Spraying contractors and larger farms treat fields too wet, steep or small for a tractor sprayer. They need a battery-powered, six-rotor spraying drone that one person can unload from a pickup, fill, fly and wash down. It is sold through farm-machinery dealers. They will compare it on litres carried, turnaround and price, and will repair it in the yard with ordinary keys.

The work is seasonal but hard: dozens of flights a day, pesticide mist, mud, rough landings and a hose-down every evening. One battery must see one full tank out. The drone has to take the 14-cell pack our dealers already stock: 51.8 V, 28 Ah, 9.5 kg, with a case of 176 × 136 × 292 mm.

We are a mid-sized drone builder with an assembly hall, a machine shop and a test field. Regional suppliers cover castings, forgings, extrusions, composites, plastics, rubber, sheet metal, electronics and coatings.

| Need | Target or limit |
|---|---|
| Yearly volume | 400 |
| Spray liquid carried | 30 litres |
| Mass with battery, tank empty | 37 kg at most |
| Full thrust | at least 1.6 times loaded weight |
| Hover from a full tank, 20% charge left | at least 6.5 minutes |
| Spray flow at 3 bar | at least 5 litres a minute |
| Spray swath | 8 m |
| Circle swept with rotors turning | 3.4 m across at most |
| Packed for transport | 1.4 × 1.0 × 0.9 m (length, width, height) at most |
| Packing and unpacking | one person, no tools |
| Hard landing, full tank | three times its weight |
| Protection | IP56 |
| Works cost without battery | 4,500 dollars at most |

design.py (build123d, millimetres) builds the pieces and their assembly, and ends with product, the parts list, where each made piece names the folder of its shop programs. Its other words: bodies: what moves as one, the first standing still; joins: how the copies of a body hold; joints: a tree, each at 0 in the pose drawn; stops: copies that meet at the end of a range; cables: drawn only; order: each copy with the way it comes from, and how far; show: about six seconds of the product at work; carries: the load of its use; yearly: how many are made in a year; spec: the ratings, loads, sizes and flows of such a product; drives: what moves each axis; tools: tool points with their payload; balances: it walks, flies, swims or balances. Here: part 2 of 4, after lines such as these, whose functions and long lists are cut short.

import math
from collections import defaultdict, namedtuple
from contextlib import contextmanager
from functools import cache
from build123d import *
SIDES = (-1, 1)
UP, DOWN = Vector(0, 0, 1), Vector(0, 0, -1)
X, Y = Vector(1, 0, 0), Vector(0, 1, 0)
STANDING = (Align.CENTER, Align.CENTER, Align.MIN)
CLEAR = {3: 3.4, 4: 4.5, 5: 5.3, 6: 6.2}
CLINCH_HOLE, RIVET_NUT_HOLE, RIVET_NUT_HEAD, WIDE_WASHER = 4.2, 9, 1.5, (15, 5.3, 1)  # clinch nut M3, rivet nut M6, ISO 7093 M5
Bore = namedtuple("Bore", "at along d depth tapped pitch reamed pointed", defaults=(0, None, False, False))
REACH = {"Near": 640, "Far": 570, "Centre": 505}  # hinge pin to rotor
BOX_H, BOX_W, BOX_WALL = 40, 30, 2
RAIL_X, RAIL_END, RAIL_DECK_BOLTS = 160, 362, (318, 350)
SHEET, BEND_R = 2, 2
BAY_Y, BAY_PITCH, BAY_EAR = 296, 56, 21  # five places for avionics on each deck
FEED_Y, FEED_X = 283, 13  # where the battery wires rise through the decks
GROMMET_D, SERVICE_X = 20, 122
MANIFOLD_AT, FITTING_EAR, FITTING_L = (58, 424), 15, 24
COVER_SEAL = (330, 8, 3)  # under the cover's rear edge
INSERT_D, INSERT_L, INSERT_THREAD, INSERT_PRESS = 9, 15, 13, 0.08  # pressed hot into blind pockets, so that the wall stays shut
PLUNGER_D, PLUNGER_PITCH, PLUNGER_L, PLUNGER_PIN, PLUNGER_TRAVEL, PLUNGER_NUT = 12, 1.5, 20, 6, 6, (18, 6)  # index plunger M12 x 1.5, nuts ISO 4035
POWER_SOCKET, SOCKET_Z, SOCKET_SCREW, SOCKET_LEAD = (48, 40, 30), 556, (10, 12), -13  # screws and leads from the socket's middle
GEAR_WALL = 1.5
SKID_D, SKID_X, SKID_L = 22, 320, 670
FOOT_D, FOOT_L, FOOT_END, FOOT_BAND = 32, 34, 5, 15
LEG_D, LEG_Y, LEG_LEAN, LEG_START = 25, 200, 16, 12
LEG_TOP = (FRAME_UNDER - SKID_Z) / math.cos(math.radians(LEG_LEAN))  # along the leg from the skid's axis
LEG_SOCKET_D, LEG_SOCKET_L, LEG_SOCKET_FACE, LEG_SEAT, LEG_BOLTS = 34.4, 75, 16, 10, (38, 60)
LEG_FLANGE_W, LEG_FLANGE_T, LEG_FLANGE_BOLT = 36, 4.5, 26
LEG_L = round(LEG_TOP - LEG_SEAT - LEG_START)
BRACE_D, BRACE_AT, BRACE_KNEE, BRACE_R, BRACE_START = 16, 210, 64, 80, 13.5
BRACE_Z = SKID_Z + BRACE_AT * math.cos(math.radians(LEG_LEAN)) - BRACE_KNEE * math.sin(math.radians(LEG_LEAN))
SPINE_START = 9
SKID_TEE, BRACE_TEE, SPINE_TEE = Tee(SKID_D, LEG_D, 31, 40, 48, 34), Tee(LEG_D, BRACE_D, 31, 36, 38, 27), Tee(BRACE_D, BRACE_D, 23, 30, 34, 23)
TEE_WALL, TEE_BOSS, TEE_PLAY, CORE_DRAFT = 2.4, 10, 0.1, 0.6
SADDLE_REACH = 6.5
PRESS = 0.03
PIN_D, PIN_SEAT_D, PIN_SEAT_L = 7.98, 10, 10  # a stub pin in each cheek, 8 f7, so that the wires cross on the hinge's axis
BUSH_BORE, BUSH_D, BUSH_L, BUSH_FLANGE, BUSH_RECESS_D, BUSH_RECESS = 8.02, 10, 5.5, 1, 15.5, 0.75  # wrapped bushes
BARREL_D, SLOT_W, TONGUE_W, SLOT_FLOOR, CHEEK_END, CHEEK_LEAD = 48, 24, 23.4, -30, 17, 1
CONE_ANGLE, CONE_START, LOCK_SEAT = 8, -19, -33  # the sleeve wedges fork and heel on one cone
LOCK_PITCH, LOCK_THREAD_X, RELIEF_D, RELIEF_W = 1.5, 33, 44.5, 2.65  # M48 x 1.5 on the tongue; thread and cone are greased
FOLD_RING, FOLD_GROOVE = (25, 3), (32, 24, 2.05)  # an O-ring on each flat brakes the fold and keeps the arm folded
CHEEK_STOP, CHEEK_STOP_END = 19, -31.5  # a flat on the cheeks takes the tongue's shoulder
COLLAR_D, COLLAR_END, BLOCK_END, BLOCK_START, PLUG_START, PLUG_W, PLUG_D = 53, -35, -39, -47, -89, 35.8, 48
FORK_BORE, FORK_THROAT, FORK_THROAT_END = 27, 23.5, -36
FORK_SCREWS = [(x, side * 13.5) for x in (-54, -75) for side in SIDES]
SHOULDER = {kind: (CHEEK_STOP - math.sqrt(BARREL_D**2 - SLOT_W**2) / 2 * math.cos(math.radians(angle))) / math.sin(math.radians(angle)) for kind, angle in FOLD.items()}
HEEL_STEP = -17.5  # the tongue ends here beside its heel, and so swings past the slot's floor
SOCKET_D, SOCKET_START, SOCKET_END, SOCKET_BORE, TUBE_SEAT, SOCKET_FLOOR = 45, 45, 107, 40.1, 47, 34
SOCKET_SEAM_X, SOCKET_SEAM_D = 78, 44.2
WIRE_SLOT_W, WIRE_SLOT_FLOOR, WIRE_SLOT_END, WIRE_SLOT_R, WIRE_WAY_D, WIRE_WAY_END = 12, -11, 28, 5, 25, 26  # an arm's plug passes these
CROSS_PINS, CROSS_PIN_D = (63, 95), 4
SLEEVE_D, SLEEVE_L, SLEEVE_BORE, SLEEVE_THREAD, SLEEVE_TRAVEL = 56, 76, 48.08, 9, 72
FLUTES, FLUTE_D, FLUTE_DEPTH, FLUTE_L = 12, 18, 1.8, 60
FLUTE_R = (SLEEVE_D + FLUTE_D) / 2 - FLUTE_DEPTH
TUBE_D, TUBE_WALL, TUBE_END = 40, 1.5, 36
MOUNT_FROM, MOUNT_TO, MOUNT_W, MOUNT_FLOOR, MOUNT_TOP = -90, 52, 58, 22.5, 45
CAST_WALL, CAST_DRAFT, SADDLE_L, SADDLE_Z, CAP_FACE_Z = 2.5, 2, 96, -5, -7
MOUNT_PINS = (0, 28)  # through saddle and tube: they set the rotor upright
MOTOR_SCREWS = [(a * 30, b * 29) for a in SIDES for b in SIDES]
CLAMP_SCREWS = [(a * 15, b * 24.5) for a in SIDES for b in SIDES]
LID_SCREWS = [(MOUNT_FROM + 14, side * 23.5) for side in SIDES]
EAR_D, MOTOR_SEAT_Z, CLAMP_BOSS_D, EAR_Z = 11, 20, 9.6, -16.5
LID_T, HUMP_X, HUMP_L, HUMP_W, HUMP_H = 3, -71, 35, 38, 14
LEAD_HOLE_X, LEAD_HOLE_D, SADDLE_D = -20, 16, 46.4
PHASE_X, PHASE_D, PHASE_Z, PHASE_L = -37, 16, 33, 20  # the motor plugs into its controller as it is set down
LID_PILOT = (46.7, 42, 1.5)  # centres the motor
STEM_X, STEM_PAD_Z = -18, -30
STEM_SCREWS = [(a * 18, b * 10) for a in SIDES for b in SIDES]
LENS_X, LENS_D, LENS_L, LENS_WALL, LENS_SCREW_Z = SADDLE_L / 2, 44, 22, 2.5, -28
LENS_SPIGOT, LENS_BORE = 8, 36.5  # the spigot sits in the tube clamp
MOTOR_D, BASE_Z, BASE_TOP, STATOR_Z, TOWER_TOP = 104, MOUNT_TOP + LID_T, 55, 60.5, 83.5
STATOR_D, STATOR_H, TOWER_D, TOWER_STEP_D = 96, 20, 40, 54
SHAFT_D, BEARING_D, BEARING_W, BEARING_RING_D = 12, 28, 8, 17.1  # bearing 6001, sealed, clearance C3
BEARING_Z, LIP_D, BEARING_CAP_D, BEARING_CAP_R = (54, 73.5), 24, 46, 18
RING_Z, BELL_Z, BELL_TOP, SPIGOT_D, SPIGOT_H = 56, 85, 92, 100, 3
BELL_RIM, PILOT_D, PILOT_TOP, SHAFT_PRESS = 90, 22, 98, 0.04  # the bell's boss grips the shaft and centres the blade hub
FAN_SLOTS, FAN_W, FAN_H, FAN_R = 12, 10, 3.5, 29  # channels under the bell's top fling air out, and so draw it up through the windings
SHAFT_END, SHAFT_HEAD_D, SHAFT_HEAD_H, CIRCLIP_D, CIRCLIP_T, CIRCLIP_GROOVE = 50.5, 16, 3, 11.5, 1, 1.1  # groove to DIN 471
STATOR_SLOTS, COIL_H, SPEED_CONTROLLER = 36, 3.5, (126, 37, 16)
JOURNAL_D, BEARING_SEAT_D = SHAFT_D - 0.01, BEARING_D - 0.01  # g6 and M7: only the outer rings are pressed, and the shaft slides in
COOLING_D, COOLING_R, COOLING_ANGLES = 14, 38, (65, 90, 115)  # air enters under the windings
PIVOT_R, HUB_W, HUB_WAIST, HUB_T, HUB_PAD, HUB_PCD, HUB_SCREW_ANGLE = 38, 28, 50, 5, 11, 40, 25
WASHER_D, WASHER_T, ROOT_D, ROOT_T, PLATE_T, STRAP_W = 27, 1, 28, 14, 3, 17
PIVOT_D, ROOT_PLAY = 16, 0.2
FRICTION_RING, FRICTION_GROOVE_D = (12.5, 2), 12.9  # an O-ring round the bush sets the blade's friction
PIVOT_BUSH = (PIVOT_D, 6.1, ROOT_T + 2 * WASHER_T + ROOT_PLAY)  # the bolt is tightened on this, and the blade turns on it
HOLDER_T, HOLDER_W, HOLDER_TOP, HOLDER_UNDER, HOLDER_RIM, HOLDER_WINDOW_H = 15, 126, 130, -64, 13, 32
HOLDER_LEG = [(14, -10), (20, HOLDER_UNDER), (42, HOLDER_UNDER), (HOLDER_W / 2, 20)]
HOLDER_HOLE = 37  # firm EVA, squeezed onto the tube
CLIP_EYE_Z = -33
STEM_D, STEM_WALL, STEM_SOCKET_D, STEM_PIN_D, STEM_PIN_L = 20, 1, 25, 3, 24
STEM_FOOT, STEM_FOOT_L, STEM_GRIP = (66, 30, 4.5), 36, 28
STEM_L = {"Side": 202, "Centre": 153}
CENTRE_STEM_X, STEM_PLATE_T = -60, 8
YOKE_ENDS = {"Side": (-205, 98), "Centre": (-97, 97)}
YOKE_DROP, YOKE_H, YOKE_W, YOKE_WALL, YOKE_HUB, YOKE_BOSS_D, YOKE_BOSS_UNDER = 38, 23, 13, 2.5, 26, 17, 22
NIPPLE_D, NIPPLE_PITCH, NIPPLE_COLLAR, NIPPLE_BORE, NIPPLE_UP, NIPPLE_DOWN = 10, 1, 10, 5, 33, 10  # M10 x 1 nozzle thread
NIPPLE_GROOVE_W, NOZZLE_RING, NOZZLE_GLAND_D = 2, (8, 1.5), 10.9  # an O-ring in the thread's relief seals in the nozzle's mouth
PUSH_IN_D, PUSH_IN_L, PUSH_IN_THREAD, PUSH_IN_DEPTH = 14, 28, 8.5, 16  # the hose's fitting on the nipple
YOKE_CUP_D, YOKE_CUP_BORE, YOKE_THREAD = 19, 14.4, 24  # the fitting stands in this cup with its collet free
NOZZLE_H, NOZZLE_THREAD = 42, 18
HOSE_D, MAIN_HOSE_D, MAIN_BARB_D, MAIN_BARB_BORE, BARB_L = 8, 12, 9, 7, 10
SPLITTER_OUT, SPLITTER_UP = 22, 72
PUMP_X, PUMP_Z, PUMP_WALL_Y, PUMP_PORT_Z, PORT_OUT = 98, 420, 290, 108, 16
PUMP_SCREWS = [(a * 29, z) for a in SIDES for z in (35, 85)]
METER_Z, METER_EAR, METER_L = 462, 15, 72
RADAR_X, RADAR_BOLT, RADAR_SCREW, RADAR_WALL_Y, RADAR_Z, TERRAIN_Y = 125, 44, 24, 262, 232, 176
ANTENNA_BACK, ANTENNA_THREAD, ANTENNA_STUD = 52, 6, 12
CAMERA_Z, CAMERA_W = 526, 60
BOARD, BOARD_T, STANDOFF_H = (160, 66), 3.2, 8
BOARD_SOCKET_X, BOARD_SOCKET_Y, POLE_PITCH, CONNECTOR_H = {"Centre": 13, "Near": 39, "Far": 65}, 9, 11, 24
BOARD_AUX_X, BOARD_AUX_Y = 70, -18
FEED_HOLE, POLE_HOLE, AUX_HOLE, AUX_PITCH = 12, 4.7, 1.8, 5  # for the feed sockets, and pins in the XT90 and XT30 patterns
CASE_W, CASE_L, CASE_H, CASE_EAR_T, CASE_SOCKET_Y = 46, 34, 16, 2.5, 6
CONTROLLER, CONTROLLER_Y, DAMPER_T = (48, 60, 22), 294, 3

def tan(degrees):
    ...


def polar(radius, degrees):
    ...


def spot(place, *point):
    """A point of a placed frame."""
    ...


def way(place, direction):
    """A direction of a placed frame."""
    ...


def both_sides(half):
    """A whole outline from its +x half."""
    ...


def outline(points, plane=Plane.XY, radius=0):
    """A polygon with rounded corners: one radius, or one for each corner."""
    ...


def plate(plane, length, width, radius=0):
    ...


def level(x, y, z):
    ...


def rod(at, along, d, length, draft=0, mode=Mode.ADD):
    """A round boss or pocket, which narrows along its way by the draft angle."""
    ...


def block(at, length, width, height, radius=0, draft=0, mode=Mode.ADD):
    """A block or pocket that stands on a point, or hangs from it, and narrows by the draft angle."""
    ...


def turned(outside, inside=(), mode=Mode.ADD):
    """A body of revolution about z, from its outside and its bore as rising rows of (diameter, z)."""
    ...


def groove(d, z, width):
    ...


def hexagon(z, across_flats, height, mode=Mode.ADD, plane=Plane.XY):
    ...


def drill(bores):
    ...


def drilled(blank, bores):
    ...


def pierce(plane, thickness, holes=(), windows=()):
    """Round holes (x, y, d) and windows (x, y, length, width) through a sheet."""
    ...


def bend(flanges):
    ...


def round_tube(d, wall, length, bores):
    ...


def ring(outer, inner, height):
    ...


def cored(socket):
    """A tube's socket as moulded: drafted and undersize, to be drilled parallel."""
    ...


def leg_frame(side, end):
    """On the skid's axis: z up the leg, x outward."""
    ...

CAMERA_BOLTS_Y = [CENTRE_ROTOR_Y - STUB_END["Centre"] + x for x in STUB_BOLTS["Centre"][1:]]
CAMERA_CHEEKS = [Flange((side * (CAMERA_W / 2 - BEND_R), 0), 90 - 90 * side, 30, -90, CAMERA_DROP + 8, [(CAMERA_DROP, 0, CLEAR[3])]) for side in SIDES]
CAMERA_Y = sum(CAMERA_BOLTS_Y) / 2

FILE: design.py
def make_camera_bracket():
    half = CAMERA_CHEEKS[1].at[0]
    with BuildPart() as bracket:
        extrude(outline(both_sides([(9, -26), (half - 8, -15), (half, -15), (half, 15), (half - 8, 15), (9, 26)])), SHEET)
        bend(CAMERA_CHEEKS)
        pierce(Plane.XY, SHEET, [(0, y - CAMERA_Y, CLEAR[5]) for y in CAMERA_BOLTS_Y])
    return bracket.part


def make_damping_pad():
    with BuildPart() as pad:
        block((0, 0, 0), CONTROLLER[0] - 4, CONTROLLER[1] - 4, DAMPER_T, 3)
    return pad.part


BOARD_HOLES = [(a * BAY_PITCH, b * BAY_EAR) for a in SIDES for b in SIDES]


def make_distribution_board():
    with BuildPart() as board:
        block((0, 0, 0), *BOARD, BOARD_T, 3)
        pierce(Plane.XY, BOARD_T, [(x, y, 3.2) for x, y in BOARD_HOLES] + [(side * FEED_X, FEED_Y - BAY_Y, FEED_HOLE) for side in SIDES])
        pierce(Plane.XY, BOARD_T, [(side * x + pole * POLE_PITCH / 2, BOARD_SOCKET_Y, POLE_HOLE) for x in BOARD_SOCKET_X.values()
                for side in SIDES for pole in SIDES])
        pierce(Plane.XY, BOARD_T, [(side * BOARD_AUX_X + pole * AUX_PITCH / 2, BOARD_AUX_Y, AUX_HOLE) for side in SIDES for pole in SIDES])
    return board.part


# ======== Landing gear ========

def cross_hole(d, z, size=CLEAR[4], along=Y):
    return Bore(UP * z - along * d / 2, along, size, d)


LEG_HOLES = [cross_hole(LEG_D, SKID_TEE.bolt - LEG_START, along=X), cross_hole(LEG_D, BRACE_AT - LEG_START)]
LEG_HOLES += [cross_hole(LEG_D, LEG_L + LEG_SEAT - down, along=X) for down in LEG_BOLTS]
SKID_HOLES = [cross_hole(SKID_D, SKID_L / 2 + end * LEG_Y) for end in SIDES]
SPINE_L = 2 * (LEG_Y - SPINE_START)
SPINE_HOLES = [cross_hole(BRACE_D, SPINE_L / 2 + end * (LEG_Y - SPINE_TEE.bolt)) for end in SIDES]


def make_leg():
    return round_tube(LEG_D, GEAR_WALL, LEG_L, LEG_HOLES)


def make_skid():
    return round_tube(SKID_D, GEAR_WALL, SKID_L, SKID_HOLES)


def make_spine():
    return round_tube(BRACE_D, GEAR_WALL, SPINE_L, SPINE_HOLES)


def brace_point(side, inward):
    """A point of the brace's raised end, which stands square to the leg."""
    return spot(leg_frame(side, 0), -inward, 0, BRACE_AT) - UP * BRACE_Z


BRACE_PATH = [brace_point(-1, BRACE_START), brace_point(-1, BRACE_KNEE), brace_point(1, BRACE_KNEE), brace_point(1, BRACE_START)]
BRACE_HOLES = [Bore(brace_point(side, BRACE_TEE.bolt) - Y * BRACE_D / 2, Y, CLEAR[4], BRACE_D) for side in SIDES]
BRACE_HOLES += [Bore((x, 0, BRACE_D / 2), DOWN, CLEAR[4], BRACE_D) for x in (0, RADAR_X - RADAR_BOLT, RADAR_X + RADAR_BOLT)]


def make_brace():
    with BuildPart() as brace:
        with BuildLine():
            FilletPolyline(*BRACE_PATH, radius=BRACE_R)
        with BuildSketch(Plane(BRACE_PATH[0], z_dir=BRACE_PATH[1] - BRACE_PATH[0])):
            Circle(BRACE_D / 2)
            Circle(BRACE_D / 2 - GEAR_WALL, mode=Mode.SUBTRACT)
        sweep()
        drill(BRACE_HOLES)
    return brace.part


def tee_faces(size):
    """Height and half width of a tee's two bolt bosses."""
    return [(0, size.ring / 2 + 0.5), (size.bolt, size.socket / 2 + 3.5)]


def tee_cores(size, saddle):
    """What the mould's slides form: the socket, then the saddle or the two halves of the ring's bore."""
    reach, r = 80, (size.through + TEE_PLAY) / 2
    with BuildPart(mode=Mode.PRIVATE) as socket:
        rod((0, 0, size.through * 0.36), UP, size.socket + TEE_PLAY, reach, -CORE_DRAFT)
    if saddle:
        with BuildPart(mode=Mode.PRIVATE) as seat:
            rod(X * (size.length / 2 + 3), -X, 2 * r, size.length + 6)
            extrude(outline(both_sides([(r + reach * tan(1.5), -reach), (r, 0)]), Plane.YZ), size.length / 2 + 3, both=True)
        return [socket.part, seat.part]
    cores = [socket.part]
    for side in SIDES:
        with BuildPart(mode=Mode.PRIVATE) as bore:
            rod((0, 0, 0), X * side, 2 * r, reach, -CORE_DRAFT)
        cores.append(bore.part)
    return cores


def tee_body(size, saddle):
    with BuildPart(mode=Mode.PRIVATE) as ends:
        extrude(plate(Plane.XZ, size.length, 2 * size.height), size.ring, both=True, taper=CORE_DRAFT)
    with BuildPart(mode=Mode.PRIVATE) as body:
        rod(X * size.length, -X, size.ring, 2 * size.length)
        rod((0, 0, 0), UP, size.socket + 2 * TEE_WALL + 0.6, size.height + 1)
        add(ends.part, mode=Mode.INTERSECT)
        for z, half in tee_faces(size):
            for side in SIDES:
                rod((0, 0, z), Y * side, TEE_BOSS + 2, half, 3)
        if saddle:
            split(bisect_by=Plane.XY.offset(-SADDLE_REACH))
    return body.part


def tee_holes(size):
    return [cross_hole(2 * half, z) for z, half in tee_faces(size)]


def tee(size, saddle=False):
    with BuildPart() as fitting:
        add(tee_body(size, saddle))
        for core in tee_cores(size, saddle):
            add(core, mode=Mode.SUBTRACT)
        drill(tee_holes(size))
    return fitting.part


def make_skid_tee():
    return tee(SKID_TEE)


def make_brace_tee():
    return tee(BRACE_TEE)


def make_spine_tee():
    return tee(SPINE_TEE, saddle=True)


# The leg socket stands along its leg; its flange lies under the rail.
LEG_FLANGE = Rot(0, LEG_LEAN, 0)
LEG_SOCKET_SEAT = LEG_START + LEG_L - LEG_TOP
LEG_SOCKET_BOLTS = [LEG_SOCKET_SEAT + LEG_SEAT - down for down in LEG_BOLTS]
LEG_INBOARD = RAIL_X - spot(leg_frame(1, 0), 0, 0, LEG_TOP).X
LEG_BORE = Bore((0, 0, -LEG_SOCKET_L), UP, LEG_D, LEG_SOCKET_L + LEG_SOCKET_SEAT, pointed=True)
LEG_SOCKET_HOLES = [LEG_BORE] + [Bore(spot(LEG_FLANGE, LEG_INBOARD, side * LEG_FLANGE_BOLT, 0), way(LEG_FLANGE, DOWN), CLEAR[5], LEG_FLANGE_T) for side in SIDES]
LEG_SOCKET_HOLES += [cross_hole(LEG_SOCKET_D, z, along=X) for z in LEG_SOCKET_BOLTS]


def across_socket(z):
    """Over the two drafted flats that the leg's bolts bear on."""
    return 2 * (LEG_SOCKET_FACE + (z - LEG_SOCKET_BOLTS[0]) * tan(CORE_DRAFT))


def leg_socket_blank():
    top = 8
    with BuildPart(mode=Mode.PRIVATE) as flange:
        block((0, 0, top), LEG_FLANGE_W, 2 * LEG_FLANGE_BOLT + 20, -20, 8, 1)
        split(bisect_by=Plane(LEG_FLANGE).offset(-LEG_FLANGE_T))
    with BuildPart() as socket:
        rod((0, 0, top), DOWN, LEG_SOCKET_D, LEG_SOCKET_L + top, CORE_DRAFT)
        block((0, 0, top), across_socket(top), 2 * LEG_SOCKET_D, -LEG_SOCKET_L - top, 2, CORE_DRAFT, Mode.INTERSECT)
        add(flange.part)
        split(bisect_by=Plane(LEG_FLANGE), keep=Keep.BOTTOM)
        cored(LEG_BORE)
        rod((0, 0, top), DOWN, LEG_D + 1, top - LEG_SOCKET_SEAT, 6, Mode.SUBTRACT)
    return socket.part


def make_leg_socket():
    return drilled(leg_socket_blank(), LEG_SOCKET_HOLES)


def make_skid_foot():
    with BuildPart() as foot:
        turned([(FOOT_D - 6, -FOOT_END), (FOOT_D, -1), (FOOT_D, FOOT_BAND), (SKID_D + 4, FOOT_L - FOOT_END)])
        rod((0, 0, 0), UP, SKID_D - 0.4, FOOT_L, mode=Mode.SUBTRACT)
    return foot.part


# ======== Fold joint: turned about z, which lies along the arm ========

def on_cone(z):
    """The lock's cone at one place, as (diameter, z)."""
    return BARREL_D + 2 * (CONE_START - z) * tan(CONE_ANGLE), z


ALONG_ARM = Rot(0, 90, 0)
FORK_OUTSIDE = [(PLUG_D - 2, PLUG_START), (PLUG_D, PLUG_START + 1), (PLUG_D, BLOCK_START), (COLLAR_D, BLOCK_START), (COLLAR_D, COLLAR_END),
                on_cone(COLLAR_END), on_cone(CONE_START), (BARREL_D, -5), (42.5, 5), (29, CHEEK_END)]
FORK_INSIDE = [(FORK_BORE + 2, PLUG_START), (FORK_BORE, PLUG_START + 1), (FORK_BORE, FORK_THROAT_END), (FORK_THROAT, FORK_THROAT_END), (FORK_THROAT, CHEEK_END)]
FORK_HOLES = [Bore((side * PLUG_W / 2, y, z), -X * side, 4, 9, 7) for side in SIDES for z, y in FORK_SCREWS]
PIN_SEATS = Bore((-BARREL_D / 2, 0, 0), X, PIN_SEAT_D, BARREL_D, reamed=True)
PIN_OUTSIDE = [(PIN_D - 1, -BUSH_L), (PIN_D, 0.5 - BUSH_L), (PIN_D, 0), (PIN_SEAT_D - 0.6, 0), (PIN_SEAT_D + PRESS, 0.6), (PIN_SEAT_D + PRESS, PIN_SEAT_L)]
PIN_PULLER = Bore((0, 0, PIN_SEAT_L), DOWN, 4, 8, 6)  # a screw draws the pin out again
LOCK_THREAD_END = LOCK_SEAT + SLEEVE_L
TONGUE_OUTSIDE = [on_cone(SLOT_FLOOR), on_cone(CONE_START), (BARREL_D, LOCK_THREAD_END), (SOCKET_D, SOCKET_START), (SOCKET_D, SOCKET_END - 1), (SOCKET_D - 1.6, SOCKET_END)]
TONGUE_INSIDE = [(WIRE_WAY_D, SOCKET_FLOOR - 5), (TUBE_D - 2 * TUBE_WALL, SOCKET_FLOOR), (TUBE_D - 2 * TUBE_WALL, TUBE_SEAT), (SOCKET_BORE, TUBE_SEAT),
                 (SOCKET_BORE, SOCKET_END - 0.5), (SOCKET_BORE + 1, SOCKET_END)]
WIRE_WAY_POINT = WIRE_WAY_END - WIRE_WAY_D / 2 / tan(59)
TONGUE_HOLES = [Bore((-TONGUE_W / 2, 0, 0), X, BUSH_D, TONGUE_W, reamed=True)] + [cross_hole(SOCKET_D, z, CROSS_PIN_D) for z in CROSS_PINS]
SLEEVE_OUTSIDE = [(SLEEVE_D - 1, 0), (SLEEVE_D, 0.5), (SLEEVE_D, SLEEVE_L - 6), (SLEEVE_D - 4, SLEEVE_L)]
SLEEVE_CONE_L = CONE_START - LOCK_SEAT - (SLEEVE_BORE - BARREL_D) / 2 / tan(CONE_ANGLE)
SLEEVE_INSIDE = [(on_cone(LOCK_SEAT)[0], 0), (SLEEVE_BORE, SLEEVE_CONE_L), (SLEEVE_BORE, SLEEVE_L - SLEEVE_THREAD), (BARREL_D, SLEEVE_L - SLEEVE_THREAD), (BARREL_D, SLEEVE_L)]


def make_hinge_fork():
    with BuildPart() as fork:
        turned(FORK_OUTSIDE, FORK_INSIDE)
        for width, end in ((PLUG_W, BLOCK_START), (BOX_H, BLOCK_END)):
            with BuildSketch(Plane.XY.offset(PLUG_START)):
                Circle(COLLAR_D)
                Rectangle(width, width, mode=Mode.SUBTRACT)
            extrude(amount=end - PLUG_START, mode=Mode.SUBTRACT)
        slot = [(SLOT_W / 2, SLOT_FLOOR), (SLOT_W / 2, CHEEK_END - CHEEK_LEAD), (SLOT_W / 2 + CHEEK_LEAD, CHEEK_END)]
        extrude(outline(both_sides(slot), Plane.XZ), COLLAR_D, both=True, mode=Mode.SUBTRACT)
        block((0, CHEEK_STOP + 5, CHEEK_STOP_END), COLLAR_D, 10, CHEEK_END - CHEEK_STOP_END, mode=Mode.SUBTRACT)
        drill([*FORK_HOLES, PIN_SEATS])
    return fork.part


def hinge_tongue(kind):
    with BuildPart() as tongue:
        turned(TONGUE_OUTSIDE, [(0, SLOT_FLOOR), (0, WIRE_WAY_POINT), (WIRE_WAY_D, WIRE_WAY_END), *TONGUE_INSIDE])
        groove(RELIEF_D, LOCK_THREAD_X - RELIEF_W, RELIEF_W)
        groove(SOCKET_SEAM_D, SOCKET_SEAM_X, RELIEF_W)
        for side in SIDES:
            block((side * (TONGUE_W / 2 + 10), 0, SLOT_FLOOR), 20, COLLAR_D, SHOULDER[kind] - SLOT_FLOOR, mode=Mode.SUBTRACT)
            flat = Plane(X * side * TONGUE_W / 2, z_dir=-X * side)
            with BuildSketch(flat):
                Circle(FOLD_GROOVE[0] / 2)
                Circle(FOLD_GROOVE[1] / 2, mode=Mode.SUBTRACT)
            extrude(amount=FOLD_GROOVE[2], mode=Mode.SUBTRACT)
            rod(flat.origin, flat.z_dir, BUSH_RECESS_D, BUSH_RECESS, mode=Mode.SUBTRACT)
        block((0, 15, SLOT_FLOOR), COLLAR_D, 30, HEEL_STEP - SLOT_FLOOR, mode=Mode.SUBTRACT)
        slot = both_sides([(WIRE_SLOT_W / 2, SLOT_FLOOR), (WIRE_SLOT_W / 2, WIRE_SLOT_END)])
        extrude(outline(slot, Plane.XZ.offset(-WIRE_SLOT_FLOOR), [0, WIRE_SLOT_R, WIRE_SLOT_R, 0]), -BARREL_D, mode=Mode.SUBTRACT)
        drill(TONGUE_HOLES)
    return tongue.part


def make_side_tongue():
    return hinge_tongue("Side")


def make_centre_tongue():
    return hinge_tongue("Centre")


def make_hinge_pin():
    with BuildPart() as pin:
        turned(PIN_OUTSIDE)
        drill([PIN_PULLER])
    return pin.part


def make_lock_sleeve():
    with BuildPart() as sleeve:
        turned(SLEEVE_OUTSIDE, SLEEVE_INSIDE)
        with Locations((0, 0, SLEEVE_L - FLUTE_L)), PolarLocations(FLUTE_R, FLUTES):
            Cylinder(FLUTE_D / 2, FLUTE_L, align=STANDING, mode=Mode.SUBTRACT)
    return sleeve.part


def tube_length(kind):
    return REACH[kind] - TUBE_SEAT + TUBE_END


def tube_holes(kind):
    pins = [cross_hole(TUBE_D, z - TUBE_SEAT, CROSS_PIN_D, X if kind == "Centre" else Y) for z in CROSS_PINS]
    pins += [cross_hole(TUBE_D, REACH[kind] - TUBE_SEAT + x, CROSS_PIN_D) for x in MOUNT_PINS]
    return pins + [Bore((-TUBE_D / 2, 0, REACH[kind] - TUBE_SEAT + LEAD_HOLE_X), X, LEAD_HOLE_D, 6)]


def arm_tube(kind):
    return round_tube(TUBE_D, TUBE_WALL, tube_length(kind), tube_holes(kind))


def make_near_tube():
    return arm_tube("Near")


def make_far_tube():
    return arm_tube("Far")


def make_centre_tube():
    return arm_tube("Centre")


# ======== Drive ========

MOUNT_X, MOUNT_L = (MOUNT_FROM + MOUNT_TO) / 2, MOUNT_TO - MOUNT_FROM
MOUNT_HOLES = [Bore((x, y, MOUNT_TOP), DOWN, 3, 8, 6.5) for x, y in LID_SCREWS] + [Bore((x, y, SADDLE_Z), UP, 4, 12, 10) for x, y in CLAMP_SCREWS]
MOUNT_HOLES += [Bore((x, -SADDLE_D / 2, 0), Y, CROSS_PIN_D, SADDLE_D) for x in MOUNT_PINS]
MOUNT_CAP_HOLES = [Bore((STEM_X + x, y, STEM_PAD_Z), UP, 3, 8.5, 7.5) for x, y in STEM_SCREWS] + [Bore((LENS_X, 0, LENS_SCREW_Z), -X, 3, 8.5, 7)]
MOUNT_CAP_HOLES += [Bore((x, y, EAR_Z), UP, CLEAR[4], CAP_FACE_Z - EAR_Z) for x, y in CLAMP_SCREWS]


def mount_casting():
    floor, saddle = MOUNT_FLOOR + CAST_WALL, TUBE_D + 2 * CAST_WALL
    with BuildPart(mode=Mode.PRIVATE) as room:
        block((0, 0, floor), SADDLE_L - 6, saddle - 5, -12, 3, 3)
        rod((MOUNT_FROM, 0, 0), X, SADDLE_D, MOUNT_L, mode=Mode.SUBTRACT)
        block((MOUNT_X, 0, MOUNT_TOP), MOUNT_L - 2 * CAST_WALL, MOUNT_W - 2 * CAST_WALL, floor - MOUNT_TOP, 4.5, CAST_DRAFT)
        for screws, width in ((MOTOR_SCREWS, EAR_D), (LID_SCREWS, 9)):
            for x, y in screws:
                block((x, y + math.copysign(5, y), floor), width, width + 10, MOUNT_TOP - floor, width / 2 - 0.5, CAST_DRAFT, Mode.SUBTRACT)
    with BuildPart() as mount:
        block((MOUNT_X, 0, MOUNT_TOP), MOUNT_L, MOUNT_W, MOUNT_FLOOR - MOUNT_TOP, 7, CAST_DRAFT)
        fillet(mount.edges().group_by(Axis.Z)[0], 2)
        block((0, 0, floor), SADDLE_L, saddle + 3, SADDLE_Z - floor, 3, CAST_DRAFT)
        for screws, d, foot in ((MOTOR_SCREWS, EAR_D, MOTOR_SEAT_Z), (CLAMP_SCREWS, CLAMP_BOSS_D, SADDLE_Z)):
            for x, y in screws:
                rod((x, y, MOUNT_TOP), DOWN, d, MOUNT_TOP - foot, 0.75)
        add(room.part, mode=Mode.SUBTRACT)
        rod((MOUNT_FROM, 0, 0), X, TUBE_D, MOUNT_L, mode=Mode.SUBTRACT)
        extrude(outline(both_sides([(TUBE_D / 2 - SADDLE_Z * tan(CAST_DRAFT), SADDLE_Z), (TUBE_D / 2, 0)]), Plane.YZ), SADDLE_L, both=True, mode=Mode.SUBTRACT)
        rod((LEAD_HOLE_X, 0, floor), DOWN, LEAD_HOLE_D + 1, 8, 4, Mode.SUBTRACT)
        for x, y in MOTOR_SCREWS:
            rod((x, y, MOTOR_SEAT_Z), UP, CLEAR[4], MOUNT_TOP - MOTOR_SEAT_Z, -CAST_DRAFT, Mode.SUBTRACT)
    return mount.part


def make_motor_mount():
    return drilled(mount_casting(), MOUNT_HOLES)


def cap_casting():
    with BuildPart() as cap:
        rod((-LENS_X - 1, 0, 0), X, TUBE_D + 6, SADDLE_L + 2)
        block((LENS_X - 5, 0, -TUBE_D / 2), 16, 8, LENS_SCREW_Z + TUBE_D / 2 - 4, 2, CAST_DRAFT)
        block((0, 0, CAP_FACE_Z), SADDLE_L, 70, -40, 3, 0.6, Mode.INTERSECT)
        for x, y in CLAMP_SCREWS[1::2]:
            block((x, 0, CAP_FACE_Z), EAR_D + 1, 2 * y + EAR_D, EAR_Z - CAP_FACE_Z, EAR_D / 2, 3)
        for x, y in STEM_SCREWS:
            rod((STEM_X + x, y, -14), DOWN, 8.4, -STEM_PAD_Z - 14, CAST_DRAFT)
        rod((-LENS_X, 0, 0), X, TUBE_D, SADDLE_L, mode=Mode.SUBTRACT)
    return cap.part


def make_mount_cap():
    return drilled(cap_casting(), MOUNT_CAP_HOLES)


def make_mount_lid():
    with BuildPart() as lid:
        block((MOUNT_X, 0, 0), MOUNT_L, MOUNT_W, LID_T, 7, 3)
        for x, y in MOTOR_SCREWS:
            rod((x, y, 0), UP, EAR_D, LID_T, 3)
        block((HUMP_X, 0, LID_T), HUMP_L, HUMP_W, HUMP_H, 6, 4)
        fillet(lid.edges().group_by(Axis.Z)[-1], 3)
        outer, inner, height = LID_PILOT
        rod((0, 0, LID_T), UP, outer, height, 6)
        rod((0, 0, LID_T), UP, inner, height, -6, Mode.SUBTRACT)
        block((HUMP_X, 0, 0), HUMP_L - 4.5, HUMP_W - 4.5, HUMP_H + 0.5, 4, 4, Mode.SUBTRACT)
        for x, y, d in [(*at, CLEAR[4]) for at in MOTOR_SCREWS] + [(*at, CLEAR[3]) for at in LID_SCREWS] + [(PHASE_X, 0, PHASE_D + 1)]:
            rod((x, y, LID_T), DOWN, d + 0.4, LID_T, 4, Mode.SUBTRACT)
    return lid.part


def make_lamp_lens():
    with BuildPart() as lens:
        rod((0, 0, 0), UP, LENS_D, LENS_L, 4)
        fillet(lens.edges().sort_by(Axis.Z)[-1], 7)
        block((-LENS_SCREW_Z - 3, 0, 0), 22, 18, LENS_WALL, 5, 3)
        rod((0, 0, 0), DOWN, TUBE_D - 0.2, LENS_SPIGOT, CORE_DRAFT)
        with BuildPart(mode=Mode.SUBTRACT) as room:
            rod((0, 0, -LENS_SPIGOT), UP, LENS_BORE, LENS_SPIGOT + LENS_L - LENS_WALL, 1)
            fillet(room.edges().sort_by(Axis.Z)[-1], 4.5)
        drill([Bore((-LENS_SCREW_Z, 0, 0), UP, CLEAR[3], LENS_WALL)])
    return lens.part


BEARING_TOP = BEARING_Z[1] + BEARING_W

BASE_OUTSIDE = [(MOTOR_D - 10, BASE_Z), (MOTOR_D, BASE_Z + 3), (MOTOR_D, BASE_TOP), (TOWER_STEP_D, BASE_TOP), (TOWER_STEP_D, STATOR_Z),
                (TOWER_D - 0.04, STATOR_Z), (TOWER_D - 0.04, TOWER_TOP - 1), (TOWER_D - 2, TOWER_TOP)]
BASE_INSIDE = [(BEARING_CAP_D + 1, BASE_Z), (BEARING_CAP_D + 1, BEARING_Z[0]), (BEARING_D + 1, BEARING_Z[0]), (BEARING_SEAT_D, BEARING_Z[0] + 0.5),
               (BEARING_SEAT_D, BEARING_TOP), (LIP_D, BEARING_TOP), (LIP_D, TOWER_TOP)]
BEARING_CAP_SCREWS = [polar(BEARING_CAP_R, angle) for angle in (0, 120, 240)]
BASE_HOLES = [Bore((x, y, BASE_Z), UP, 4, BASE_TOP - BASE_Z, BASE_TOP - BASE_Z) for x, y in MOTOR_SCREWS]
BASE_HOLES += [Bore((x, y, BEARING_Z[0]), UP, 3, 6.5, 5) for x, y in BEARING_CAP_SCREWS] + [Bore((PHASE_X, 0, BASE_Z), UP, PHASE_D, BASE_TOP - BASE_Z)]
BASE_HOLES += [Bore((*polar(COOLING_R, side * angle), BASE_Z), UP, COOLING_D, BASE_TOP - BASE_Z) for side in SIDES for angle in COOLING_ANGLES]
BELL_OUTSIDE = [(SPIGOT_D - 1, BELL_Z - SPIGOT_H), (SPIGOT_D - 0.04, BELL_Z - SPIGOT_H + 0.5), (SPIGOT_D - 0.04, BELL_Z), (MOTOR_D, BELL_Z), (MOTOR_D, BELL_RIM),
                (MOTOR_D - 1, BELL_RIM + 0.5), (HUB_WAIST + 6, BELL_TOP), (PILOT_D - 0.04, BELL_TOP), (PILOT_D - 0.04, PILOT_TOP - 0.5), (PILOT_D - 1, PILOT_TOP)]
BELL_RECESS_D, BELL_FOOT_D = SPIGOT_D - 5, 16.5  # the foot stands on the upper bearing's inner ring
BELL_INSIDE = [(BELL_RECESS_D, BELL_Z - SPIGOT_H), (BELL_RECESS_D, BELL_Z), (BELL_FOOT_D, BELL_Z), (BELL_FOOT_D, BEARING_TOP), (SHAFT_D, BEARING_TOP), (SHAFT_D, PILOT_TOP)]
HUB_SCREWS = [polar(HUB_PCD / 2, half + side * HUB_SCREW_ANGLE) for half in (0, 180) for side in SIDES]  # a key reaches them beside the clamp plate
BELL_HOLES = [Bore((x, y, BELL_TOP), DOWN, 4, BELL_TOP - BELL_Z, BELL_TOP - BELL_Z) for x, y in HUB_SCREWS]
SHAFT_OUTSIDE = [(SHAFT_D - 1, SHAFT_END), (JOURNAL_D, SHAFT_END + 0.8), (JOURNAL_D, BEARING_TOP), (SHAFT_D + SHAFT_PRESS, BEARING_TOP + 0.5),
                 (SHAFT_D + SHAFT_PRESS, PILOT_TOP), (SHAFT_HEAD_D, PILOT_TOP), (SHAFT_HEAD_D, PILOT_TOP + SHAFT_HEAD_H)]
BEARING_SPACER = (BEARING_D - 0.1, LIP_D, BEARING_Z[1] - BEARING_Z[0] - BEARING_W)
SHAFT_SPACER = (BELL_FOOT_D, SHAFT_D + 0.1, BEARING_SPACER[2])


def make_motor_base():
    with BuildPart() as base:
        turned(BASE_OUTSIDE, BASE_INSIDE)
        drill(BASE_HOLES)
    return base.part


def make_motor_bell():
    with BuildPart() as bell:
        turned(BELL_OUTSIDE, BELL_INSIDE)
        with BuildSketch(Plane.XY.offset(BELL_Z - SPIGOT_H)):
            with PolarLocations(MOTOR_D / 2, FAN_SLOTS):
                SlotCenterToCenter(MOTOR_D - 2 * FAN_R, FAN_W)
        extrude(amount=SPIGOT_H + FAN_H, mode=Mode.SUBTRACT)
        drill(BELL_HOLES)
    return bell.part


def make_motor_shaft():
    with BuildPart() as shaft:
        turned(SHAFT_OUTSIDE)
        groove(CIRCLIP_D, BEARING_Z[0] - CIRCLIP_GROOVE, CIRCLIP_GROOVE)
    return shaft.part


def make_bearing_spacer():
    return ring(*BEARING_SPACER)


def make_shaft_spacer():
    return ring(*SHAFT_SPACER)


def make_bearing_cap():
    with BuildPart() as cap:
        rod((0, 0, 0), UP, BEARING_CAP_D, SHEET)
        pierce(Plane.XY, SHEET, [(0, 0, LIP_D)] + [(x, y, CLEAR[3]) for x, y in BEARING_CAP_SCREWS])
    return cap.part


# ======== Blade clamp and holder ========

HUB_HOLES = [Bore((x, y, HUB_T), DOWN, CLEAR[4], HUB_T) for x, y in HUB_SCREWS]
HUB_TAPS = [Bore((0, side * PIVOT_R, HUB_PAD), DOWN, 6, HUB_PAD, HUB_PAD) for side in SIDES]
HUB_GAP = 2 * PIVOT_R - WASHER_D


def hub_outline():
    with BuildSketch() as plan:
        SlotCenterToCenter(2 * PIVOT_R, HUB_W, rotation=90)
        Circle(HUB_WAIST / 2)
        fillet(plan.vertices().filter_by(lambda v: 1 < abs(v.Y) < HUB_WAIST / 2), 10)
    return plan.sketch


def make_blade_hub():
    with BuildPart() as hub:
        extrude(hub_outline(), HUB_PAD)
        block((0, 0, HUB_T), 2 * HUB_WAIST, HUB_GAP, HUB_PAD, mode=Mode.SUBTRACT)
        drill([*HUB_HOLES, *HUB_TAPS, Bore((0, 0, 0), UP, PILOT_D, HUB_T)])
    return hub.part


def link(width, thickness):
    with BuildPart() as bar:
        with BuildSketch():
            SlotCenterToCenter(2 * PIVOT_R, width, rotation=90)
        extrude(amount=thickness)
        pierce(Plane.XY, thickness, [(0, side * PIVOT_R, CLEAR[6]) for side in SIDES])
    return bar.part


def make_clamp_plate():
    return link(HUB_W, PLATE_T)


def make_clamp_strap():
    return link(STRAP_W, SHEET)


def make_blade_washer():
    return ring(WASHER_D, PIVOT_D + 0.3, WASHER_T)


def make_pivot_bush():
    outer, inner, length = PIVOT_BUSH
    with BuildPart() as bush:
        turned([(outer, 0), (outer, length)], [(inner, 0), (inner, length)])
        groove(FRICTION_GROOVE_D, (length - RELIEF_W) / 2, RELIEF_W)
    return bush.part


def make_blade_holder():
    with BuildPart() as holder:
        extrude(outline(both_sides([*HOLDER_LEG, (HOLDER_W / 2, HOLDER_TOP)]), radius=[0, 5, 8, 20, 14, 14, 20, 8, 5, 0]), HOLDER_T)
        pierce(Plane.XY, HOLDER_T, [(0, 0, HOLDER_HOLE)], [(0, HOLDER_TOP - HOLDER_RIM - HOLDER_WINDOW_H / 2, HOLDER_W - 2 * HOLDER_RIM, HOLDER_WINDOW_H)])
    return holder.part


# ======== Spray brackets ========

STEM_PIN_FROM_END = 12
STEM_FOOT_BORE = Bore((0, 0, -STEM_FOOT_L), UP, STEM_D, STEM_GRIP, pointed=True)
YOKE_BORE = Bore((0, 0, YOKE_HUB), DOWN, STEM_D, YOKE_HUB, pointed=True)
STEM_FOOT_PIN = cross_hole(STEM_SOCKET_D + 2, STEM_GRIP - STEM_FOOT_L - STEM_PIN_FROM_END, STEM_PIN_D)
YOKE_PIN = cross_hole(STEM_SOCKET_D + 2, STEM_PIN_FROM_END, STEM_PIN_D)
STEM_PLATE_HOLES = [Bore((CENTRE_STEM_X + y, x, 0), UP, 3, STEM_PLATE_T, STEM_PLATE_T) for x, y in STEM_SCREWS]
STEM_PLATE_HOLES += [Bore((STEM_X + x, y, 0), UP, CLEAR[3], STEM_PLATE_T) for x, y in STEM_SCREWS]
YOKE_UNDER, YOKE_DRAIN = -8, 4
YOKE_END_UNDER = YOKE_UNDER - YOKE_DROP
NIPPLE_Z = YOKE_END_UNDER - YOKE_BOSS_UNDER
NIPPLE_OUTSIDE = [(NIPPLE_D - 1.4, -NIPPLE_COLLAR - NIPPLE_DOWN), (NIPPLE_D, 0.7 - NIPPLE_COLLAR - NIPPLE_DOWN), (NIPPLE_D, -NIPPLE_COLLAR),
                  (15, -NIPPLE_COLLAR), (15, 0),  # the collar is knurled
                  (NIPPLE_D, 0), (NIPPLE_D, NIPPLE_UP - 0.7), (NIPPLE_D - 1.4, NIPPLE_UP)]
NIPPLE_GROOVES = [(8.5, -NIPPLE_COLLAR - NIPPLE_GROOVE_W), (8.5, 0)]  # diameter and lower edge of the two thread reliefs
PUSH_IN_Z = NIPPLE_UP - PUSH_IN_THREAD


def stem_holes(kind):
    return [cross_hole(STEM_D, z, STEM_PIN_D) for z in (STEM_PIN_FROM_END, STEM_L[kind] - STEM_PIN_FROM_END)]


def make_side_stem():
    return round_tube(STEM_D, STEM_WALL, STEM_L["Side"], stem_holes("Side"))


def make_centre_stem():
    return round_tube(STEM_D, STEM_WALL, STEM_L["Centre"], stem_holes("Centre"))


def stem_foot_blank():
    with BuildPart() as foot:
        block((0, 0, 0), *STEM_FOOT[:2], -STEM_FOOT[2], 5, 2)
        rod((0, 0, 0), DOWN, STEM_SOCKET_D + 2.5, STEM_FOOT_L, 1.5)
        loft([plate(level(0, 0, 0), STEM_FOOT[0] - 6, 3), plate(level(0, 0, -24), STEM_SOCKET_D - 2, 2)])
        cored(STEM_FOOT_BORE)
        rod((0, 0, 0), DOWN, STEM_D, STEM_FOOT_L - STEM_GRIP, 7, Mode.SUBTRACT)
        drill([Bore((x, y, 0), DOWN, CLEAR[3], STEM_FOOT[2]) for x, y in STEM_SCREWS])
    return foot.part


def make_stem_foot():
    return drilled(stem_foot_blank(), [STEM_FOOT_BORE, STEM_FOOT_PIN])


def make_stem_plate():
    start, end = CENTRE_STEM_X - 16, STEM_X + 24
    edge = [(start, 33), (start + 32, 33), (start + 50, 15), (end, 15)]
    with BuildPart() as offset_plate:
        extrude(outline(edge + [(x, -y) for x, y in reversed(edge)], radius=5), STEM_PLATE_T)
        drill(STEM_PLATE_HOLES)
    return offset_plate.part


def yoke_underside(kind):
    """The lower edge of the yoke's arms, along which its mould parts."""
    first, last = YOKE_ENDS[kind]
    return [(first, YOKE_END_UNDER), (first + 10, YOKE_END_UNDER), (-15, YOKE_UNDER), (15, YOKE_UNDER), (last - 10, YOKE_END_UNDER), (last, YOKE_END_UNDER)]


def yoke_holes(kind):
    return [Bore((x, 0, NIPPLE_Z), UP, NIPPLE_D, YOKE_THREAD, YOKE_THREAD, NIPPLE_PITCH) for x in YOKE_ENDS[kind]] + [YOKE_BORE, YOKE_PIN]


def yoke_blank(kind):
    def beam(width, below, height):
        rows = [both_sides([(width / 2 + below * tan(1.5), z - below), (width / 2 - height * tan(1.5), z + height)]) for _, z in yoke_underside(kind)]
        radius = width * 0.3
        loft([outline(row, Plane.YZ.offset(x), [0, radius, radius, 0]) for row, (x, _) in zip(rows, yoke_underside(kind))], ruled=True)

    with BuildPart(mode=Mode.PRIVATE) as channels:
        beam(YOKE_W - 2 * YOKE_WALL, 1, YOKE_H - YOKE_WALL)
        for x, d in [(0, STEM_SOCKET_D + 2)] + [(end, YOKE_CUP_D + 0.4) for end in YOKE_ENDS[kind]]:
            rod((x, 0, YOKE_END_UNDER - 2), UP, d, YOKE_DROP + YOKE_H + 2, -CORE_DRAFT, Mode.SUBTRACT)
    with BuildPart() as bracket:
        beam(YOKE_W, 0, YOKE_H)
        add(channels.part, mode=Mode.SUBTRACT)
        rod((0, 0, YOKE_UNDER), UP, STEM_SOCKET_D + 2, YOKE_HUB - YOKE_UNDER, 1)
        cored(YOKE_BORE)
        # The socket's floor is a funnel with a drain hole
        turned([(YOKE_DRAIN - 0.2, YOKE_UNDER), (YOKE_DRAIN, -4.5), (STEM_D - 1, 0)], mode=Mode.SUBTRACT)
        turned([(STEM_D + 2, YOKE_UNDER), (STEM_D + 1.6, -YOKE_WALL)], [(YOKE_DRAIN + 3, YOKE_UNDER), (STEM_D, -YOKE_WALL)], Mode.SUBTRACT)
        for x in YOKE_ENDS[kind]:
            rod((x, 0, YOKE_END_UNDER), UP, YOKE_CUP_D, YOKE_H + 1, 1)
            rod((x, 0, YOKE_END_UNDER), DOWN, YOKE_BOSS_D, YOKE_BOSS_UNDER, 1)
            rod((x, 0, NIPPLE_Z + YOKE_THREAD), UP, YOKE_CUP_BORE, YOKE_H, -CORE_DRAFT, Mode.SUBTRACT)
            cored(Bore((x, 0, NIPPLE_Z + YOKE_THREAD), DOWN, NIPPLE_D - NIPPLE_PITCH, YOKE_THREAD))
    return bracket.part


def make_side_yoke():
    return drilled(yoke_blank("Side"), yoke_holes("Side"))


def make_centre_yoke():
    return drilled(yoke_blank("Centre"), yoke_holes("Centre"))


def make_nozzle_nipple():
    with BuildPart() as nipple:
        turned(NIPPLE_OUTSIDE, [(NIPPLE_BORE, NIPPLE_OUTSIDE[0][1]), (NIPPLE_BORE, NIPPLE_UP)])
        for d, z in NIPPLE_GROOVES:
            groove(d, z, NIPPLE_GROOVE_W)
    return nipple.part


# ======== Bought parts ========

PUMP_TAPS = [Bore((x, 0, z), Y, 4, 8, 8) for x, z in PUMP_SCREWS]
RADAR_TAPS = [Bore((side * RADAR_SCREW, 0, 0), UP, 3, 7, 7) for side in SIDES]
CAMERA_TAPS = [Bore((side * CAMERA_W / 2, 0, 0), -X * side, 3, 7, 7) for side in SIDES]
SOCKET_TAPS = [Bore((SOCKET_SCREW[0], side * SOCKET_SCREW[1], 0), UP, 4, 7.5, 7.5) for side in SIDES]


def screw_head(at, along, d):
    """The head of one of a bought unit's own screws."""
    rod(at, along, d, d / 3, 12)
    hexagon(d / 3, d / 2.5, -d / 4, Mode.SUBTRACT, Plane(at, z_dir=along))


def make_cap_screw(d, length):
    head, key = {3: (5.5, 2.5), 4: (7, 3), 5: (8.5, 4), 6: (10, 5)}[d]
    with BuildPart() as screw:
        turned([(0.77 * d, -length), (d, 0.12 * d - length), (d, 0), (head, 0), (head, 0.9 * d), (0.9 * head, d)])
        hexagon(d, key, -0.55 * d, Mode.SUBTRACT)
    return screw.part


def make_button_screw(d, length):
    head, height = 1.9 * d, 0.55 * d
    with BuildPart() as screw:
        turned([(0.77 * d, -length), (d, 0.12 * d - length), (d, 0), (head, 0), (head, 0.15 * height), (0.91 * head, 0.4 * height), (0.45 * head, height)])
        hexagon(height, d / 2 + 0.5, -0.6 * height, Mode.SUBTRACT)
    return screw.part


def make_lock_nut(d):
    flats, body, height = {3: (5.5, 2.4, 4), 4: (7, 3.2, 5), 5: (8, 4.7, 6.2)}[d]
    with BuildPart() as nut:
        hexagon(0, flats, body)
        rod((0, 0, body), UP, flats - 0.5, height - body, 16)
        rod((0, 0, 0), UP, d, height, mode=Mode.SUBTRACT)
    return nut.part


def make_standoff():
    with BuildPart() as standoff:
        hexagon(0, 5.5, STANDOFF_H)
        rod((0, 0, 0), DOWN, 3, 6)
        rod((0, 0, STANDOFF_H), DOWN, 3, 6, mode=Mode.SUBTRACT)
    return standoff.part


def make_clinch_nut():
    with BuildPart() as nut:
        turned([(CLINCH_HOLE, -0.9), (CLINCH_HOLE, 0), (6.3, 0), (6.3, 1.5)], [(3, -0.9), (3, 1.5)])
    return nut.part


def make_thin_nut(d, across_flats, height):
    with BuildPart() as nut:
        turned([(across_flats, 0), (1.2 * across_flats, 1), (1.2 * across_flats, height - 1), (across_flats, height)], [(d, 0), (d, height)])
        hexagon(0, across_flats, height, Mode.INTERSECT)
    return nut.part


def make_tank_insert():
    # Its knurl, 0.5 over the pocket, is left off
    with BuildPart() as insert:
        rod((0, 0, 0), DOWN, INSERT_D + INSERT_PRESS, INSERT_L)
        rod((0, 0, 0), DOWN, 5, INSERT_THREAD, mode=Mode.SUBTRACT)
    return insert.part


def make_latch_body():
    with BuildPart() as body:
        turned([(PLUNGER_D - 1.8, -PLUNGER_L), (PLUNGER_D, 0.9 - PLUNGER_L), (PLUNGER_D, 0)])
        hexagon(0, 14, 7)
        rod((0, 0, 7), DOWN, PLUNGER_PIN + 0.06, PLUNGER_L + 7, mode=Mode.SUBTRACT)
    return body.part


def make_latch_pin():
    tip = -PLUNGER_L - PLUNGER_TRAVEL
    with BuildPart() as pin:
        turned([(PLUNGER_PIN - 1, tip), (PLUNGER_PIN, tip + 0.5), (PLUNGER_PIN, 7.3)])
        revolve(outline([(0, 7.3), (7.7, 7.3), (7.7, 16), (13.5, 22.5), (8, 31.3), (0, 31.3)], Plane.XZ, [0, 0, 6, 4, 6, 0]), Axis.Z)
    return pin.part


def make_rivet_nut():
    with BuildPart() as nut:
        turned([(RIVET_NUT_HOLE, -11), (RIVET_NUT_HOLE, -BOX_WALL - 1.4), (12, -BOX_WALL - 1.4), (12, -BOX_WALL), (RIVET_NUT_HOLE, -BOX_WALL),
                (RIVET_NUT_HOLE, 0), (13, 0), (13, RIVET_NUT_HEAD)], [(ANTENNA_THREAD, -11), (ANTENNA_THREAD, -4.5), (7.2, -4.5), (7.2, RIVET_NUT_HEAD)])
    return nut.part


def make_o_ring(bore, cord):
    with BuildPart() as seal:
        Torus((bore + cord) / 2, cord / 2)
    return seal.part


def make_edge_strip(length, width):
    """Laid round a deck's window."""
    with BuildPart() as strip:
        for z, height, lip in ((-1, 1, 2), (0, SHEET, 0), (SHEET, 1, 2)):
            block((0, 0, z), length + 2 * lip, width + 2 * lip, height, 8 + lip)
        block((0, 0, -1), length - 2, width - 2, SHEET + 2, 7, mode=Mode.SUBTRACT)
    return strip.part


def make_cover_seal():
    with BuildPart() as strip:
        block((0, 0, 0), *COVER_SEAL)
    return strip.part


def make_hose_clamp():
    # Drawn in one with the hose wall that it squeezes on the barb
    with BuildPart() as clamp:
        Cylinder(MAIN_HOSE_D / 2 + 0.4, 7)
        block((MAIN_HOSE_D / 2, 0, -3.5), 7, 3, 7)
        Cylinder(MAIN_BARB_D / 2, 7, mode=Mode.SUBTRACT)
    return clamp.part


def make_spring_pin(d, length):
    """As fitted; free, it is 0.3 to 0.6 larger."""
    with BuildPart() as pin:
        turned([(0.8 * d, -length), (d, 0.2 * d - length), (d, -0.2 * d), (0.8 * d, 0)], [(0.6 * d, -length), (0.6 * d, 0)])
        block((0, -d / 2, 0), 0.12 * d, d, -length, mode=Mode.SUBTRACT)
    return pin.part


def make_hinge_bush():
    end = BUSH_FLANGE - BUSH_L
    with BuildPart() as bush:
        turned([(BUSH_D - 0.4, end), (BUSH_D + PRESS, end + 0.6), (BUSH_D + PRESS, 0), (15, 0), (15, BUSH_FLANGE)], [(BUSH_BORE, end), (BUSH_BORE, BUSH_FLANGE)])
    return bush.part


def make_circlip():
    with BuildPart() as clip:
        with BuildSketch():
            with Locations((0, 0.4)):
                Circle(CIRCLIP_D / 2 + 1.4)
            with Locations((0, -7)):
                Rectangle(10.1, 7)
            Circle(CIRCLIP_D / 2 + 3.3, mode=Mode.INTERSECT)
            Circle(CIRCLIP_D / 2, mode=Mode.SUBTRACT)
            Rectangle(3.3, 12, align=(Align.CENTER, Align.MAX), mode=Mode.SUBTRACT)
        extrude(amount=CIRCLIP_T)
    return clip.part


def make_grommet():
    with BuildPart() as grommet:
        turned([(GROMMET_D - 1, -SHEET - 2), (GROMMET_D + 2, -SHEET), (GROMMET_D, -SHEET), (GROMMET_D, 0), (25, 0), (25, 2)], [(15, -SHEET - 2), (15, 2)])
    return grommet.part


def make_lead_bush():
    with BuildPart() as bush:
        turned([(LEAD_HOLE_D - 0.5, -8), (LEAD_HOLE_D + 0.8, -7), (LEAD_HOLE_D + 0.8, 0), (20, 0), (20, 1.5)], [(13.5, -8), (13.5, 1.5)])
    return bush.part


def make_phase_plug():
    with BuildPart() as plug:
        turned([(PHASE_D - 2, 0), (PHASE_D - 0.1, 1), (PHASE_D - 0.1, PHASE_L)])
    return plug.part


def make_stator():
    with BuildPart() as stator:
        for outer, inner in ((STATOR_D, 90), (62, TOWER_D)):  # pole shoes and yoke; air passes between the coils
            turned([(outer, 0), (outer, STATOR_H)], [(inner, 0), (inner, STATOR_H)])
        with Locations((0, 0, -COIL_H)), PolarLocations(38, STATOR_SLOTS):
            Box(15, 5, STATOR_H + 2 * COIL_H, align=STANDING)
    return stator.part


def make_magnet_ring():
    low, high, face = STATOR_Z - 1, STATOR_Z + STATOR_H + 1, STATOR_D + 0.8
    with BuildPart() as rotor:
        turned([(MOTOR_D, RING_Z), (MOTOR_D, BELL_Z)], [(SPIGOT_D, RING_Z), (SPIGOT_D, low), (face, low), (face, high), (SPIGOT_D, high), (SPIGOT_D, BELL_Z)])
    return rotor.part


def make_speed_controller():
    with BuildPart() as controller:
        block((MOUNT_X, 0, 0), *SPEED_CONTROLLER, 3)
        for x in SIDES:
            for y in SIDES:
                rod((HUMP_X + 6.6 * x, 7 * y, SPEED_CONTROLLER[2]), UP, 12.5, 16)
        rod((PHASE_X, 0, PHASE_Z - MOUNT_FLOOR - CAST_WALL), UP, PHASE_D, PHASE_L, mode=Mode.SUBTRACT)
    return controller.part


def make_lamp():
    with BuildPart() as lamp:
        rod((0, 0, 0), UP, TUBE_D - 0.2, LENS_X - LENS_SPIGOT - TUBE_END)
        rod((0, 0, 0), UP, 28, 22, 14)
    return lamp.part


def make_nozzle_body():
    with BuildPart() as body:
        turned([(NOZZLE_THREAD, -NOZZLE_H - 8), (NOZZLE_THREAD, -NOZZLE_H), (26, -NOZZLE_H), (26, 5 - NOZZLE_H), (21, 7 - NOZZLE_H),
                (21, -7), (17, -5), (17, 0)])
        rod((0, 0, -19), X, 18, 20)
        rod((16, 0, -19), X, 32, 22, 3)
        chamfer(body.edges().filter_by(GeomType.CIRCLE).sort_by(Axis.X)[-1], 3)
        for y, z in (polar(15.4, angle) for angle in range(0, 360, 45)):
            rod((16, y, z - 19), X, 3.6, 16, 1)
        rod((0, 0, 0), DOWN, NOZZLE_GLAND_D, NIPPLE_GROOVE_W, mode=Mode.SUBTRACT)
        rod((0, 0, 0), DOWN, NIPPLE_D, NIPPLE_DOWN + 1, mode=Mode.SUBTRACT)
        rod((0, 0, 0), DOWN, 5, NOZZLE_H + 8, mode=Mode.SUBTRACT)
    return body.part


def make_nozzle_cap():
    with BuildPart() as cap:
        turned([(7, -27), (11, -21), (22, -19), (28, -13), (28, 0)])
        block((0, 0, 0), 36, 5, -13, 2)
        block((0, 0, -12), 3, 30, -14, 1)
        rod((0, 0, 0), DOWN, NOZZLE_THREAD, 8, mode=Mode.SUBTRACT)
        rod((0, 0, 0), DOWN, 1.5, 27, mode=Mode.SUBTRACT)
    return cap.part


def make_hose_fitting():
    """Push-in; a key in its bore screws it down until its seal bears on the nipple's end."""
    top = PUSH_IN_L
    with BuildPart() as fitting:
        turned([(PUSH_IN_D, 0), (PUSH_IN_D, top - 3.5), (11, top - 3.5), (11, top - 1.5), (PUSH_IN_D, top - 1.5), (PUSH_IN_D, top)])
        drill([Bore((0, 0, 0), UP, NIPPLE_D, PUSH_IN_THREAD), Bore((0, 0, top), DOWN, HOSE_D, PUSH_IN_DEPTH)])
        hexagon(0, 5, top, Mode.SUBTRACT)
    return fitting.part


def make_hose_clip():
    with BuildPart() as clip:
        with BuildSketch(Plane.YZ):
            Circle(TUBE_D / 2 + 1.4)
            with Locations((0, CLIP_EYE_Z)):
                Circle(HOSE_D / 2 + 2)
                Rectangle(6, 14, align=(Align.CENTER, Align.MIN))
                Circle(HOSE_D / 2 + 0.4, mode=Mode.SUBTRACT)
            Circle(TUBE_D / 2, mode=Mode.SUBTRACT)
        extrude(amount=3.5, both=True)
    return clip.part


def make_hose_splitter():
    # A push-in Y, drawn in one with the tie that holds it to the stem
    with BuildPart() as splitter:
        rod((0, 0, -4), UP, STEM_D + 3, 8)
        block((0, SPLITTER_OUT / 2, -4), 8, SPLITTER_OUT, 8)
        block((0, SPLITTER_OUT, -20), 29, 15, 26, 7)
        rod((0, SPLITTER_OUT, 6), UP, 14, 18)
        rod((0, 0, -4), UP, STEM_D, 8, mode=Mode.SUBTRACT)
        drill([Bore((0, SPLITTER_OUT, 24), DOWN, HOSE_D, 26)] + [Bore((side * 7, SPLITTER_OUT, -20), UP, HOSE_D, 22) for side in SIDES])
        block((0, SPLITTER_OUT, -3), 16, 5, 5, mode=Mode.SUBTRACT)
    return splitter.part


def make_fitting(hose, ports):
    """A push-in tee or cross on a screw foot."""
    with BuildPart() as fitting:
        block((0, 0, 0), hose + 9, hose + 9, PORT_OUT + hose / 2 + 4.5, 2)
        block((FITTING_EAR / 2, -FITTING_EAR / 2, 0), FITTING_EAR + 9, FITTING_EAR + 9, CASE_EAR_T, 4)
        for port in ports:
            rod((0, 0, PORT_OUT), port, hose + 7, FITTING_L)
        for port in ports:
            rod(UP * PORT_OUT + port * 5, port, hose, FITTING_L, mode=Mode.SUBTRACT)
        block((0, 0, PORT_OUT - 3), 11, 11, 6, mode=Mode.SUBTRACT)
        drill([Bore((FITTING_EAR, -FITTING_EAR, 0), UP, CLEAR[3], CASE_EAR_T)])
    return fitting.part


def make_flow_meter():
    with BuildPart() as meter:
        rod((0, 0, 0), UP, 34, 27)
        rod((0, 0, 27), DOWN, 24, 0.6, mode=Mode.SUBTRACT)
        for angle in range(45, 360, 90):
            screw_head((*polar(14.5, angle), 27), UP, 4.5)
        hexagon(-26, 14, 52, plane=Plane((0, 0, PORT_OUT), x_dir=X, z_dir=Y))
        rod((0, -METER_L / 2, PORT_OUT), Y, MAIN_BARB_D, METER_L)
        for side in SIDES:
            rod((side * METER_EAR, side * METER_EAR, 0), UP, 11, CASE_EAR_T)
        drill([Bore((side * METER_EAR, side * METER_EAR, 0), UP, CLEAR[3], CASE_EAR_T) for side in SIDES] + [Bore((0, -METER_L / 2, PORT_OUT), Y, MAIN_BARB_BORE, METER_L)])
    return meter.part
